Mushroom pickers cut stems low in moss and wet leaves, then have to clean soil and needles off each cap before it goes into the basket. Many carry a knife and a separate brush, and lose one of them. They need a folding mushroom knife with a brush built in, carried in a jacket pocket and worked with cold hands.

The blade must catch a stem that gives way, and the brush must reach the cap without the cutting edge being out. In the pocket the bristles must not be crushed, and neither edge nor point may be reachable. Some countries where it sells forbid a blade that locks, so it has to fold without releasing any catch. It will be wet, dirty and seldom oiled. It touches food, so no lead may be added to anything in it.

The maker is a small cutlery works with hafting benches. Nobody there has time to file each joint to fit, and bench labour is the scarcest thing it has. The knife should look like a good gift, with wood and bright metal.

| Need | Target or limit |
|---|---|
| Yearly volume | 20,000 |
| Length, shut | 130 mm at most |
| Thickness | 17 mm at most |
| Mass | 180 g at most |
| Blade out of the handle | 70 mm at most |
| Cutting edge | 45 mm at least |
| Cutting pull, mid-edge | 100 N |
| Sideways pry, mid-edge | 50 N, no lasting bend |
| Force to open the blade | 25 N at most, even dry |
| Stays open | 4 N on the back of the point |
| Rock at the point | 0.5 mm each way at most |
| Edge and point, shut | 1 mm or more inside the handle |
| Brush | 20 mm wide, bristles 18 mm long, at least |
| Brush stays put | 2 N at the bristle tips |
| Thumb forcing the brush | 50 N |
| Works cost | 18 euros at most |

The designer's answer:

**What the stem and the hand ask**

A stem slides off a straight edge, so I make the edge concave: an arc of 57 mm radius on a 51 mm chord, about 6 mm deep. Positions below are from the blade's pivot, x toward the butt and y toward the spine.

The cutting pull acts 41 mm ahead of the pivot, so 100 N gives 4.1 N m. Whatever stops the open blade must take that. The 4 N on the point acts at 67 mm and asks for a holding moment of 0.27 N m.

**Holding the blade without a lock**

The simplest joint is friction alone. With washers of 3.3 mm mean radius and a friction of 0.15 on two faces, 0.27 N m needs about 270 N of clamping. A little wear or oil takes that away, and the joint would be stiff through its whole swing.

I choose a spring along the spine that bears on a cam-shaped tang. Its finger lies on a flat 5 mm above the pivot. The tang's corner reaches 6.5 mm, so it must lift the finger 1.5 mm before the blade can fold. A firm push does it, with no catch.

The same spring is the stop. The blade's shoulder butts on the finger's end about 9 mm above the pivot, so the hard cut puts 4.1 N m / 9 mm = 456 N into it. That runs along the spring to its two pins. The contact is about 1 mm high and 2.5 mm wide, or roughly 180 MPa on hardened steel.

**Setting the spring force without a file**

The spring's rear eye is placed 0.5 mm off its pin. Levering the tail into line turns the spring about the centre pin and presses the finger down by 0.5 x 50.9 / 15.8 = 1.6 mm, of which I count on 1.3 mm after the pins' play. I estimate 88 N on the open tang and 160 N over the corner, both to be tested.

The finger tapers from about 2.7 mm deep near the pad to 4.3 mm at its root, to spread the bending. The worst place is near the root, where it is 3.7 mm deep: 160 N x 41 mm over a section modulus of 7.4 mm³ gives about 890 MPa, against a yield of roughly 1,300 MPa for stainless 420 at spring temper. Each opening swings the stress between about 490 and 890 MPa, so the spring's life has to be cycle-tested wet. The pad is ground last, located by the two eyes, so errors in the eyes don't reach the force.

**Where the brush goes**

A brush fixed in the butt is cheapest, but its bristles would be crushed in the pocket, and a cap would soon be lost. A sliding brush needs a straight track, which a curved handle hasn't got and soil would jam. So the brush swings half a turn about its own pivot at the butt. Stowed, it points forward into the space behind the shut blade's tip.

This sets the handle's length. The shut point lies 37 mm from the brush's pivot, and the bristle tips reach 30 mm. The tight places are the tuft's two corners. With a tuft 25 mm wide, rooted 14.5 mm from the pivot, the belly corner would have to be trimmed to 15 mm to let the closing point by, and the other corner would stand 3 mm out of the spine, where a pocket would bend it. So the tuft is 20.6 mm wide and rooted 11.5 mm from the pivot. Bristles of 18.5 mm then fit at full length: the closing point passes them 1 mm clear, and their stowed tips lie at least 0.7 mm inside the handle's outline. Swung out, the bristles' root stands 2 mm past the butt, so their whole length works.

A wave washer presses the holder against one liner with 30 N. I estimate 0.12 N m of friction, which is 4 N at the tips. A 2 mm dowel in the holder runs in half-round slots in the liners and stops it at both ends. A thumb pushing 50 N at 25 mm puts 125 N on that dowel.

**Keeping the edge away from fingers**

The blade swings 167.5 degrees. Its kick, at the root of the edge, lands on a dowel between the liners. If it landed on the spring, a squeeze on the blade's back could push the point into the spring while the picker is brushing. Shut, the middle of the edge lies 1.7 mm inside the belly and the point about 12 mm. The convex back stands up to 10 mm out, so cold fingers can pinch it, with a crescent nick for the thumbnail.

**Sides that stay tight when wet**

Wood alone would swell and loosen at the pivots. Each side is therefore a 1.5 mm liner of stainless 430, with steel bolsters at the pivots and a scale of dyed, resin-bonded birch laminate between them. Both covers are 4.2 mm thick at the crown. With a channel of 3.33 mm the handle is 14.7 mm thick.

Milling liner and bolsters from one thick plate would avoid a joint, but it turns most of the plate into chips and would strain the cost limit. The bolsters are metal injection moulded in stainless 304, with flat backs, and soldered to the liner with tin-silver. Two half-sheared pegs in the liner locate each one, so the bench needs no jig for position.

The pivots are of the bolsters' own steel, peened into tapered seats and polished over, so they disappear. The two spring pins and four scale rivets are unleaded nickel silver and stay visible.

**Side play**

The blade is 2.5 mm thick and runs between two 0.4 mm bronze washers. The pivot's journal is 3.25 mm long, 0.05 mm shorter than that stack, so peening closes the liners on a 0.03 mm feeler and not on the journal. Play of 0.03 mm across 9 mm washers rocks the point 0.03 / 9 x 67 = 0.2 mm each way.

**How the pieces are made**

- The blade is blanked from stainless 420 strip, its tang and nick milled, then hardened, ground and polished. It needs stock on faces, bore and cam.
- The spring is laser-cut, because its finger is too slender to blank well.
- The liners are pierced, half-sheared and blanked. The smallest hole is 1.8 mm, wider than the sheet is thick.
- The scales and the brush holder are routed. The holder is 3 mm oak-faced plywood, whose cross ply keeps the thumb hook from splitting off.
- Pivots and rivets are cold headed, and the pivot's journal is ground. The spring's two pins are cut from wire.
- The tuft, washers, shim and dowels are bought.

**Order of assembly**

Solder the bolsters before any wood is near. Glue and rivet the scales, with the rivet feet flush inside. Glue tuft and dowel into the holder. Stand the pivots, centre pin and blade stop in the far side, then lay on washer, blade, washer, spring, brush, shim and wave washer. Put on the near side, lever the spring's tail into line and push in the rear pin. Peen the pivots and spin the pins. Belt-grind and buff the handle as one, hone the edge and oil the tang.

**Check against the brief**

| Target | Verdict |
|---|---|
| Volume 20,000 | Not shown; the processes suit it, but soldering, peening and hafting must be timed against the bench hours there are |
| Shut length | Met, 118 mm of 130 |
| Thickness | Met, 14.7 mm of 17 |
| Mass | Met, about 150 g of 180 |
| Blade out | Met, about 60 mm of 70 |
| Cutting edge | Met, 51 mm chord for 45 |
| 100 N cut | To be tested; 456 N at the stop |
| 50 N pry | To be tested; blade an estimated 190 MPa beside its bore, liners an estimated 230 MPa at the front seam |
| Opening force | To be tested; estimated 11 N oiled, 20 N dry |
| Stays open | To be tested; estimated 0.32 N m against 0.27 |
| Rock at the point | Met, 0.2 mm of 0.5 |
| Edge and point covered | Met, 1.7 mm at the closest place for 1 |
| Brush width | Met, 20.6 mm for 20 |
| Bristle length | Met, 18.5 mm for 18, over the whole width |
| Brush stays put | To be tested; estimated 4 N |
| 50 N thumb | To be tested; 125 N on the dowel, 21 MPa on the plywood |
| No added lead | Met by solder and pin alloy; the bronze washers must be ordered unleaded too |
| Works cost | Not costed; served by moulded bolsters, one pivot used twice, one rivet used four times and a bought tuft, but pieces and labour must be priced before release |

The price of a compact handle is a brush only just above its limits in width and length. The liner stress at the front seam is close to the yield of soft 430, and above the 205 MPa that ASTM A240 guarantees. The liners must therefore be of harder-rolled strip, or thicker, and then the pry test comes first. The holder has 0.34 mm of play on its pivot so that the wood can swell, and it will feel looser than the blade. The brush's stop slots are closed off by the bolsters and may collect dirt. That is still open: the bolsters' backs need a moulded groove to let it out, and a trial with wet soil.

design.py (build123d, millimetres) builds the pieces and their assembly, and ends with product, the parts list, where each made piece names the folder of its shop programs. Its other words: bodies: what moves as one, the first standing still; joins: how the copies of a body hold; joints: a tree, each at 0 in the pose drawn; holds_by: the pair that keeps a setting, or hand, or load; flexible: thin and springy; stops: copies that meet at the end of a range; followers: pushed along until they touch; order: each copy with the way it comes from, and how far; show: about six seconds of the product at work; flexes: a piece that bends as the hinge; yearly: how many are made in a year; spec: the ratings, loads, sizes and flows of such a product.

FILE: design.py
"""Folding mushroom knife: a hawkbill blade on a slip joint, and a brush that swings out of the butt."""
import functools
import math

from build123d import *


# Handle: origin on the blade's pivot, x toward the butt, y toward the spine. Outlines are corners (x, y, radius).
HANDLE = [(-10.5, 10.5, 9), (16.5, 11.5, 190), (64.5, 5.5, 130), (94, -4.5, 34), (110, -19.5, 15.5),
          (99, -44.5, 14.5), (79.5, -34, 25), (67.5, -17, 48), (34, -2.5, 72), (-5, -10, 9)]
FRONT_SEAM, FRONT_SEAM_R = (-4, 2.2), 20.7
REAR_SEAM, REAR_SEAM_R = (65.2, -7.9), 17.2
SEAM_GAP = 0.15  # between wood and steel, filled with glue
BLADE_T, LINER_T, COVER_T = 2.5, 1.5, 4.2  # the blade; a liner; a scale or bolster
WASHER_D, WASHER_BORE, WASHER_T = 9, 4.1, 0.4  # bronze, on both sides of the tang
SIDE_PLAY = 0.03  # the blade's pivot is peened down on a feeler of this thickness
CHANNEL = BLADE_T + 2 * WASHER_T + SIDE_PLAY  # the gap between the liners
# Two pegs, half-sheared out of the liner, locate each bolster while it is soldered on
PEGS, PEG_D, PEG_H, PEG_PLAY = [(1.5, 6.3), (12, -2), (88, -9), (78.5, -23.3)], 2.5, 0.8, 0.1
RIDGE, RIDGE_R = (22, -103.5), 106  # the top of the crown runs along this circle, through both pivots
CROWN_R, EDGE_R = 45, 2
COVER_Z = CHANNEL / 2 + LINER_T
HALF_T = COVER_Z + COVER_T
LIE = 60

# Pins and rivets
BLADE_PIVOT, BRUSH_PIVOT = (0, 0), (96.5, -27.2)  # of the bolsters' own steel, peened and polished over with them
BORE_D, PIVOT_PLAY, JOURNAL_L = 4, 0.04, 3.25  # the journal is shorter than tang and washers
PIVOT_HEAD_D, PIVOT_TAPER = 3.3, 30  # the tapered seat that a pivot's end is peened into
CENTRE_PIN, REAR_PIN, PIN_D, PIN_HEAD_D = (50.9, 4), (66.7, 0.6), 2.5, 3.1
RIVETS, RIVET_D, RIVET_HEAD_D = [(26.7, 2.6), (71.2, -7.9)], 1.8, 2.4
WOOD_SINK, WOOD_PLAY = 60, 0.1  # a scale's countersinks, and the play of its holes
RIVET_FOOT_D = 2.6  # the 90 degree head inside the liner
STOP_D, STOP_L, STOP_PLAY = 2, 6, 0.05  # ISO 8734 dowels, captive between the bolsters

# Blade
TIP, HEEL = (-66.4, -9.9), (-15, -9.7)
BACK = [(-28, 9.5, 200), (-49.5, 6.1, 17), (-62.5, -1.4, 20)]
EDGE_ARC_R, BEVEL_W, HONE_W = 57, 6, 0.8
HONE_ANGLE = 20  # a side
NICK, NICK_ANGLE, NICK_R, NICK_W = (-41.2, 5.9), 9, 31.5, 4
NICK_SLOPE, NICK_DEPTH = 18, 0.9
SHOULDER_X, SHOULDER_Y = -3.5, 10  # the open blade's shoulder butts on the spring's end
TANG_Y, SWING = 5, 167.5  # the flat that the spring lies on, and the swing from open to shut
# The tang, oiled: kick, two cam corners that lift the spring 1.5, flat, and a hollow root that clears the spring's nose
TANG_END, TANG_LOW, CAM_R = 5.1, -4.4, 1.5
TANG = [(-5.5, TANG_LOW, 6), (TANG_END, TANG_LOW, CAM_R), (TANG_END, TANG_Y, CAM_R), (0, TANG_Y, 3), (-4.7, 3.4, 1.5), (SHOULDER_X, 8.2, 2)]
BLADE_STOP = (8.6, 4.85)  # the shut blade's kick lands on this pin, so that no grip drives the point onto the spring

# Backspring, drawn free. Its rear eye lies PRELOAD off its pin; pinned, the cambered back comes flush with the spine, and the finger
# is bent 1.3 and presses on the tang with 88 N, over the corners with 160 N and 900 MPa
SPRING_BELLY = [(SHOULDER_X, TANG_Y, 0.3), (6, TANG_Y, 1.5), (10, 8.7, 4), (24, 8, 80), (45.5, 4, 18), (50, 1, 4), (68.6, -3.3, 2.8)]
SPRING_BACK = [(70, 2.9, 1.5), (58, 6.2, 145), (17, 12, 145), (-1.1, 10.7, 5), (SHOULDER_X, 9.5, 0)]
PRELOAD, FINGER_X, FINGER_RELIEF = 0.5, 46, 0.05
EYES = [CENTRE_PIN, (REAR_PIN[0], REAR_PIN[1] - PRELOAD)]

# Brush: origin on its pivot, bristles toward -x
BRUSH_ANGLE = -38.5
BRUSH_SWING = 180
FACE_X, HOOK_X = -11.5, -13.8  # the tuft's face, and the end of the thumb hook beside it
HOLDER = [(FACE_X, 17, 1), (3.3, 18, 18), (12.6, -8.5, 15), (-2.2, -16.5, 20), (HOOK_X, -20.7, 0.6),
          (HOOK_X, -17, 0.5), (FACE_X, -17, 0.8)]
HOLDER_T, HOLDER_BORE = 3, 4.3  # oak-faced plywood, whose cross ply carries the hook
# The wave washer stands on a shim in a ring recess, and presses the holder on the far liner with 30 N: 0.12 N m
WAVE_D, WAVE_BORE, WAVE_T, WAVE_H = 16, 10.2, 0.2, 0.8  # drawn at its working height; its free height is 1.23
SHIM_BORE, SHIM_T = 10, 0.2  # DIN 988, 10 x 16
RECESS_D, BOSS_D, RECESS_FLOOR = WAVE_D + 0.4, SHIM_BORE - 0.3, CHANNEL - WAVE_H - SHIM_T  # the boss is the rings' 10 mm shaft
STOP_R, SLOT_W = 10, 2.6  # the holder's stop pin runs in a half-round slot of each liner
SLOT_END = BRUSH_SWING / 2 - math.degrees((SLOT_W - STOP_D) / 2 / STOP_R)
SOCKET_Y, SOCKET_L, SOCKET_W, SOCKET_DEPTH, GLUE_PLAY = -0.5, 22, 1, 3, 0.1  # one flat tuft is glued into the holder's face
# Stowed, the tips stay 1 clear of the blade's point and inside the handle's outline
BRISTLES, BRISTLE_L, BRISTLE_D, BRISTLE_PITCH, ROW_PITCH = 30, 18.5, 0.35, 0.7, 0.45
SPLAY, FAN = 3, 0.04  # how far the tips spread, across the rows and along them


def polar(r, angle, about=(0, 0)):
    return about[0] + r * math.cos(math.radians(angle)), about[1] + r * math.sin(math.radians(angle))


EDGE = RadiusArc(TIP, HEEL, EDGE_ARC_R)
BLADE = [(SHOULDER_X, SHOULDER_Y, 0.5), *BACK, (*TIP, 0), (*HEEL, 0), *TANG]
ON_FLOOR = (Align.CENTER, Align.CENTER, Align.MIN)


def outline(corners):
    """A face from corners (x, y, radius)."""
    with BuildSketch() as sketch:
        Polygon(*[c[:2] for c in corners], align=None)
        for x, y, radius in corners:
            if radius:
                fillet(sketch.vertices().sort_by_distance((x, y, 0))[0], radius)
    face = sketch.face()
    return face if face.normal_at().Z > 0 else -face


def handle_face(stock=0):
    """The handle's outline, with the stock that hafting takes off."""
    face = outline(HANDLE)
    return Face(face.outer_wire().offset_2d(stock)) if stock else face


def crown_z(point):
    """Thickness of a scale or bolster at a point."""
    return COVER_T - CROWN_R + math.sqrt(CROWN_R**2 - (math.dist(point, RIDGE) - RIDGE_R) ** 2)


def head_cone(point, d, head_d, angle):
    """The seat of a head in the sloping crown, carried on above it."""
    slope = math.tan(math.radians(angle / 2))
    depth = (head_d - d) / 2 / slope
    return Pos(*point, crown_z(point) - depth) * Solid.make_cone(d / 2, head_d / 2 + slope / 2, depth + 0.5)


def stop_track():
    """The half circle that the stop pin sweeps."""
    with BuildSketch() as sketch:
        with Locations(Pos(*BRUSH_PIVOT) * Rot(0, 0, BRUSH_ANGLE + 180)):
            SlotArc(Edge.make_circle(STOP_R, start_angle=-SLOT_END, end_angle=SLOT_END), SLOT_W)
    return sketch.face()


def far(piece):
    return mirror(piece, Plane.XZ)  # the far side mirrors the near one


@functools.cache
def cover(stock=0):
    """One side of the handle, crowned and rounded as a whole, so that wood and steel run flush."""
    with BuildPart() as part:
        with BuildSketch(Plane((*RIDGE, 0), (1, 0, 0), (0, -1, 0))):
            with Locations((RIDGE_R, COVER_T - CROWN_R)):
                Circle(CROWN_R)
        revolve(axis=Axis((*RIDGE, 0), (0, 0, 1)), revolution_arc=180)
        extrude(handle_face(stock), amount=2 * COVER_T, mode=Mode.INTERSECT)
        fillet(part.faces().filter_by(GeomType.TORUS)[0].edges(), EDGE_R)
    return part.part


def between_seams(gap):
    """The stretch of the handle that lies between the bolsters."""
    with BuildSketch() as sketch:
        with Locations(REAR_SEAM):
            Circle(REAR_SEAM_R - gap)
            Rectangle(REAR_SEAM[0] - FRONT_SEAM[0] - FRONT_SEAM_R / 2, 50, align=(Align.MAX, Align.CENTER))
        with Locations(FRONT_SEAM):
            Circle(FRONT_SEAM_R + gap, mode=Mode.SUBTRACT)
    return sketch.sketch


def bolster(pivot, bore=PIN_D, stock=0):
    """The bolster that covers a pivot."""
    with BuildPart() as part:
        add(cover(stock))
        extrude(between_seams(0), amount=2 * COVER_T, mode=Mode.SUBTRACT)
        with Locations(*PEGS):
            Cylinder((PEG_D + PEG_PLAY) / 2, PEG_H + PEG_PLAY, align=ON_FLOOR, mode=Mode.SUBTRACT)
        with Locations(pivot):
            Hole(bore / 2)
        add(head_cone(pivot, bore, PIVOT_HEAD_D, PIVOT_TAPER), mode=Mode.SUBTRACT)
    return part.solids().sort_by_distance((*pivot, 0))[0]


def make_near_front_bolster():
    return bolster(BLADE_PIVOT)


def make_far_front_bolster():
    return far(bolster(BLADE_PIVOT))


def make_near_rear_bolster():
    return bolster(BRUSH_PIVOT)


def make_far_rear_bolster():
    return far(bolster(BRUSH_PIVOT))


SCALE_HOLES = [(p, PIN_D + WOOD_PLAY, PIN_HEAD_D) for p in (CENTRE_PIN, REAR_PIN)] + [(p, RIVET_D + WOOD_PLAY, RIVET_HEAD_D) for p in RIVETS]


def make_near_scale():
    with BuildPart() as part:
        add(cover())
        extrude(between_seams(SEAM_GAP), amount=2 * COVER_T, mode=Mode.INTERSECT)
        for point, d, head_d in SCALE_HOLES:
            with Locations(point):
                Hole(d / 2)
            add(head_cone(point, d, head_d, WOOD_SINK), mode=Mode.SUBTRACT)
    return part.part


def make_far_scale():
    return far(make_near_scale())


PINS = [BLADE_PIVOT, BRUSH_PIVOT, CENTRE_PIN, REAR_PIN]


def make_near_liner():
    with BuildPart() as part:
        with BuildSketch():
            add(handle_face())
            add(stop_track(), mode=Mode.SUBTRACT)
        extrude(amount=LINER_T)
        with Locations(*PINS):
            Hole(PIN_D / 2)
        with Locations(BLADE_STOP):
            Hole((STOP_D + STOP_PLAY) / 2)
        with Locations(*PEGS):
            Cylinder(PEG_D / 2, LINER_T + PEG_H, align=ON_FLOOR)
            Cylinder(PEG_D / 2, PEG_H, align=ON_FLOOR, mode=Mode.SUBTRACT)
        with Locations(*[Pos(*p) * Rot(180, 0, 0) for p in RIVETS]):
            CounterSinkHole(RIVET_D / 2, RIVET_FOOT_D / 2, counter_sink_angle=90)
    return part.part


def make_far_liner():
    return far(make_near_liner())


HONE_Z = HONE_W * math.tan(math.radians(HONE_ANGLE))
NICK_FRAME = Pos(*NICK, BLADE_T / 2) * Rot(0, 0, NICK_ANGLE) * Rot(90 - NICK_SLOPE, 0, 0)


def make_blade():
    with BuildPart() as part:
        extrude(outline(BLADE), amount=BLADE_T / 2)
        # Main bevel and honed edge: cones about the centre of the concave edge
        with BuildSketch(Plane(EDGE.arc_center, (1, 0, 0), (0, -1, 0))):
            Polygon((0, 0), (EDGE_ARC_R, 0), (EDGE_ARC_R + HONE_W, HONE_Z), (EDGE_ARC_R + BEVEL_W, BLADE_T / 2), (0, BLADE_T), align=None)
        revolve(axis=Axis(EDGE.arc_center, (0, 0, 1)), revolution_arc=180, mode=Mode.SUBTRACT)
        mirror(about=Plane.XY)
        Hole(BORE_D / 2)
        # Crescent nail nick, steep toward the back
        with Locations(NICK_FRAME * Pos(0, NICK_R - NICK_DEPTH)):
            Cylinder(NICK_R, NICK_W, align=ON_FLOOR, mode=Mode.SUBTRACT)
    return part.part


def make_backspring():
    with BuildPart() as part:
        extrude(outline(SPRING_BELLY + SPRING_BACK), amount=CHANNEL / 2, both=True)
        with Locations(*EYES):
            Hole(PIN_D / 2)
        # The finger is thinner than the tail, so that it slides between the liners
        with Locations((FINGER_X, 0, CHANNEL / 2), (FINGER_X, 0, -CHANNEL / 2)):
            Box(60, 30, 2 * FINGER_RELIEF, align=(Align.MAX, Align.CENTER, Align.CENTER), mode=Mode.SUBTRACT)
    return part.part


def through_pin(point, head_d, angle):
    """A pin through the whole handle, with both heads dressed flush with the crown."""
    on_cover = Pos(-point[0], -point[1], COVER_Z)
    with BuildPart() as part:
        Cylinder(PIN_D / 2, HALF_T + 1, align=ON_FLOOR)
        add(on_cover * head_cone(point, PIN_D, head_d, angle))
        add(on_cover * cover(), mode=Mode.INTERSECT)
        Cylinder(PIN_D / 2, COVER_Z, align=ON_FLOOR)
        mirror(about=Plane.XY)
    return part.part


def make_centre_pin():
    return through_pin(CENTRE_PIN, PIN_HEAD_D, WOOD_SINK)


def make_rear_pin():
    return through_pin(REAR_PIN, PIN_HEAD_D, WOOD_SINK)


def make_pivot():
    """A rivet with a ground journal. Peening draws the liners onto the blade's washers; at the brush the journal keeps them off the wood."""
    with BuildPart() as part:
        add(through_pin(BLADE_PIVOT, PIVOT_HEAD_D, PIVOT_TAPER))
        Cylinder((BORE_D - PIVOT_PLAY) / 2, JOURNAL_L)
    return part.part


def make_scale_rivet():
    shank, foot, head, length = RIVET_D / 2, RIVET_FOOT_D / 2, RIVET_HEAD_D / 2, LINER_T + COVER_T
    neck = length - (head - shank) / math.tan(math.radians(WOOD_SINK / 2))
    with BuildPart() as part:
        with BuildSketch(Plane.XZ):
            Polygon((0, 0), (foot, 0), (shank, foot - shank), (shank, neck), (head, length), (0, length), align=None)
        revolve(axis=Axis.Z)
    return part.part


HOLDER_FACE = Plane.YZ.offset(FACE_X).shift_origin((FACE_X, SOCKET_Y, HOLDER_T / 2))


def make_brush_holder():
    with BuildPart() as part:
        extrude(outline(HOLDER), amount=HOLDER_T)
        with BuildSketch(Plane.XY.offset(RECESS_FLOOR)):
            Circle(RECESS_D / 2)
            Circle(BOSS_D / 2, mode=Mode.SUBTRACT)
        extrude(amount=HOLDER_T, mode=Mode.SUBTRACT)
        Hole(HOLDER_BORE / 2)
        with Locations((0, STOP_R)):
            Hole((STOP_D + GLUE_PLAY) / 2)
        with BuildSketch(HOLDER_FACE):
            SlotOverall(SOCKET_L, SOCKET_W)
        extrude(amount=SOCKET_DEPTH, mode=Mode.SUBTRACT)
    return part.part


def make_tuft():
    def hair(y, z):
        return Solid.extrude(HOLDER_FACE * Pos(y, z) * Face(Wire.make_circle(BRISTLE_D / 2)), (-BRISTLE_L, FAN * y, SPLAY * z))

    with BuildPart() as part:
        with BuildSketch(HOLDER_FACE):
            SlotOverall(SOCKET_L - GLUE_PLAY, SOCKET_W - GLUE_PLAY)
        extrude(amount=SOCKET_DEPTH)
        add([hair(spot.position.X, spot.position.Y) for spot in GridLocations(BRISTLE_PITCH, ROW_PITCH, BRISTLES, 2)])
    return part.part


def ring(d, bore, thickness):
    with BuildPart() as part:
        Cylinder(d / 2, thickness, align=ON_FLOOR)
        Hole(bore / 2)
    return part.part


def make_blade_washer():
    return ring(WASHER_D, WASHER_BORE, WASHER_T)


def make_shim():
    return ring(WAVE_D, SHIM_BORE, SHIM_T)


def make_wave_washer():
    rise = (WAVE_H - WAVE_T) / 2
    rims = [Edge.make_spline([(*polar(d / 2, a), rise + polar(rise, 3 * a)[0]) for a in range(0, 360, 10)], periodic=True) for d in (WAVE_BORE, WAVE_D)]
    with BuildPart() as part:
        extrude(Face.make_surface_from_curves(*rims), amount=WAVE_T, dir=(0, 0, 1))
    return part.part


def make_stop_pin():
    with BuildPart() as part:
        Cylinder(STOP_D / 2, STOP_L, align=ON_FLOOR)
        chamfer(part.edges().filter_by(GeomType.CIRCLE), STOP_D / 10)
    return part.part


MIDDLE = Pos(0, 0, HALF_T) * Rot(0, 0, LIE)
NEAR, FAR = MIDDLE, MIDDLE * Rot(180, 0, 0)
BRUSH = MIDDLE * Pos(*BRUSH_PIVOT, -CHANNEL / 2) * Rot(0, 0, BRUSH_ANGLE)

if __name__ == "__main__":
    pivot, rivet, washer, stop_pin = make_pivot(), make_scale_rivet(), make_blade_washer(), make_stop_pin()
    assembly = Compound(children=[
        NEAR * Pos(0, 0, CHANNEL / 2) * make_near_liner(),  # Near liner-1
        FAR * Pos(0, 0, CHANNEL / 2) * make_far_liner(),  # Far liner-1
        NEAR * Pos(0, 0, COVER_Z) * make_near_front_bolster(),  # Near front bolster-1
        FAR * Pos(0, 0, COVER_Z) * make_far_front_bolster(),  # Far front bolster-1
        NEAR * Pos(0, 0, COVER_Z) * make_near_rear_bolster(),  # Near rear bolster-1
        FAR * Pos(0, 0, COVER_Z) * make_far_rear_bolster(),  # Far rear bolster-1
        NEAR * Pos(0, 0, COVER_Z) * make_near_scale(),  # Near scale-1
        FAR * Pos(0, 0, COVER_Z) * make_far_scale(),  # Far scale-1
        *[MIDDLE * Pos(*p) * Rot(turn, 0, 0) * Pos(0, 0, CHANNEL / 2) * rivet for turn in (0, 180) for p in RIVETS],  # Scale rivet
        *[MIDDLE * Pos(*p) * pivot for p in (BLADE_PIVOT, BRUSH_PIVOT)],  # Pivot
        MIDDLE * Pos(*CENTRE_PIN) * make_centre_pin(),  # Centre pin-1
        MIDDLE * Pos(*REAR_PIN) * make_rear_pin(),  # Rear pin-1
        MIDDLE * make_backspring(),  # Backspring-1
        MIDDLE * make_blade(),  # Blade-1
        *[side * Pos(0, 0, CHANNEL / 2 - WASHER_T) * washer for side in (NEAR, FAR)],  # Blade washer
        BRUSH * make_brush_holder(),  # Brush holder-1
        BRUSH * make_tuft(),  # Tuft-1
        BRUSH * Pos(0, STOP_R, (CHANNEL - STOP_L) / 2) * stop_pin,  # Stop pin-1
        MIDDLE * Pos(*BLADE_STOP, -STOP_L / 2) * stop_pin,  # Stop pin-2
        BRUSH * Pos(0, 0, RECESS_FLOOR) * make_shim(),  # Shim-1
        BRUSH * Pos(0, 0, RECESS_FLOOR + SHIM_T) * make_wave_washer(),  # Wave washer-1
    ])


def placed(x, y):
    return list((MIDDLE * Pos(x, y)).position)


def made(folder, material, finish="stainless steel", **more):
    return {"folder": folder, "material": material, "finish": finish, **more}


def side_steps(side, way, rivets):
    return {"group": f"{side} side", "steps": [
        {"put": [f"{side} liner-1"]},
        {"put": [f"{side} front bolster-1", f"{side} rear bolster-1"], "from": [0, 0, way], "travel": 10},
        {"put": [f"{side} scale-1"], "from": [0, 0, way], "travel": 10},
        {"put": rivets, "from": [0, 0, -way], "travel": 10}]}


def lay(*copies):
    return {"put": list(copies), "from": [0, 0, 1], "travel": 20}


rivets = {"Near": ["Scale rivet-1", "Scale rivet-2"], "Far": ["Scale rivet-3", "Scale rivet-4"]}
product = {
    "name": "Folding mushroom knife with brush",
    "yearly": 20000,
    "pieces": {
        "Blade": made("blade", "stainless steel 420"),
        "Backspring": made("backspring", "stainless steel 420"),
        "Near liner": made("near_liner", "stainless steel 430"),
        "Far liner": made("far_liner", "stainless steel 430"),
        "Near front bolster": made("near_front_bolster", "stainless steel 304"),
        "Far front bolster": made("far_front_bolster", "stainless steel 304"),
        "Near rear bolster": made("near_rear_bolster", "stainless steel 304"),
        "Far rear bolster": made("far_rear_bolster", "stainless steel 304"),
        "Near scale": made("near_scale", "plywood", "rosewood"),
        "Far scale": made("far_scale", "plywood", "rosewood"),
        "Scale rivet": made("scale_rivet", "nickel silver", "nickel", set=True),
        "Pivot": made("pivot", "stainless steel 304", set=True),
        "Centre pin": made("centre_pin", "nickel silver", "nickel", set=True),
        "Rear pin": made("rear_pin", "nickel silver", "nickel", set=True),
        "Brush holder": made("brush_holder", "plywood", "oak"),
        "Tuft": {"bought": "flat brush knot 22 x 0.9 x 21.5, boar bristle set in epoxy", "material": "bristle", "finish": "#4a3d36 plastic",
                 "grams": 0.3, "flexible": True},
        "Blade washer": {"bought": "knife pivot washer 4.1 x 9 x 0.4, phosphor bronze", "material": "phosphor bronze", "finish": "bronze", "grams": 0.18},
        "Wave washer": {"bought": "wave spring washer 10 x 16 x 0.2, for 10 mm shaft, 30 N", "material": "stainless spring steel 301",
                        "finish": "stainless steel", "grams": 0.19, "flexible": True},
        "Shim": {"bought": "shim ring 10 x 16 x 0.2, stainless steel, DIN 988", "material": "stainless spring steel 301", "finish": "stainless steel", "grams": 0.19},
        "Stop pin": {"bought": "hardened dowel pin 2 m6 x 6, stainless steel C1, ISO 8734", "material": "stainless steel 420", "finish": "stainless steel", "grams": 0.15},
    },
    "bodies": {"handle": ["Far liner-1"], "blade": ["Blade-1"], "spring": ["Backspring-1"],
               "brush": ["Brush holder-1", "Stop pin-1", "Shim-1", "Wave washer-1", "Tuft-1"]},
    "joins": [
        *[[f"{side} {end} bolster-1", f"{side} liner-1", "solder"] for side in rivets for end in ("front", "rear")],  # lead-free tin-silver
        *[[f"{side} scale-1", f"{side} liner-1", "glue"] for side in rivets],
        *[[rivet, f"{side} scale-1", "stake"] for side in rivets for rivet in rivets[side]],
        *[[pin, f"{side} scale-1", "stake"] for side in rivets for pin in ("Centre pin-1", "Rear pin-1")],
        *[[pin, f"{side} {end} bolster-1", "stake"] for side in rivets for pin, end in (("Pivot-1", "front"), ("Pivot-2", "rear"))],
        *[[copy, "Brush holder-1", "glue"] for copy in ("Stop pin-1", "Tuft-1")],
    ],

    "joints": [
        {"name": "fold", "type": "hinge", "on": "handle", "moves": "blade", "at": placed(*BLADE_PIVOT), "axis": [0, 0, 1],
         "range": [0, SWING], "holds_by": ["Backspring-1", "Blade-1"]},
        # Two pins hold the spring's tail fast, and its finger bends
        {"name": "finger", "type": "hinge", "on": "handle", "moves": "spring", "at": placed(*CENTRE_PIN), "axis": [0, 0, -1],
         "range": [0, 1.8], "flexes": "Backspring-1"},
        {"name": "swing", "type": "hinge", "on": "handle", "moves": "brush", "at": placed(*BRUSH_PIVOT), "axis": [0, 0, 1],
         "range": [0, BRUSH_SWING], "holds_by": ["Wave washer-1", "Near liner-1"]},
    ],
    "followers": [{"joint": "finger", "between": ["Backspring-1", "Blade-1"], "toward": -1}],
    "stops": [
        {"joint": "fold", "at": 0, "between": ["Blade-1", "Backspring-1"]},
        {"joint": "fold", "at": SWING, "between": ["Blade-1", "Stop pin-2"]},
        *[{"joint": "swing", "at": end, "between": ["Stop pin-1", "Far liner-1"]} for end in (0, BRUSH_SWING)],
    ],
    "order": [
        side_steps("Far", -1, rivets["Far"]),
        side_steps("Near", 1, rivets["Near"]),
        {"group": "brush", "steps": [
            {"put": ["Brush holder-1"]},
            {"put": ["Tuft-1"], "from": [*polar(-1, LIE + BRUSH_ANGLE), 0], "travel": 30},
            lay("Stop pin-1")]},
        {"put": ["@Far side"]},
        lay("Pivot-1", "Pivot-2", "Centre pin-1", "Stop pin-2"),
        lay("Blade washer-2"),
        lay("Blade-1"),
        lay("Blade washer-1"),
        lay("Backspring-1"),
        lay("@brush"),
        lay("Shim-1"),
        lay("Wave washer-1"),
        lay("@Near side"),
        # A lever in the channel bends the spring's tail until its eye lines up. Then the pivots are peened and the spring's pins spun,
        # the handle is hafted (belt-ground and buffed as one, with its pin heads), and the tang is oiled
        lay("Rear pin-1"),
    ],
    "show": [
        {"move": {"fold": SWING}, "seconds": 1.5},
        {"move": {"swing": BRUSH_SWING}, "seconds": 1.5},
        {"move": {"fold": 0}, "seconds": 1.5},
        {"move": {"swing": 0}, "seconds": 1.5},
    ],
    "spec": {"grams": 148, "loads": [  # a hard cut and a sideways pry at the middle of the edge; a thumb that forces the brush against its stop
        *[{"on": "Blade-1", "newtons": force, "way": way, "at": placed((EDGE @ 0.5).X, (EDGE @ 0.5).Y)}
          for force, way in ((100, [*polar(1, LIE + 90), 0]), (50, [0, 0, 1]))],
        {"joint": "swing", "newtons": 50}]},
}
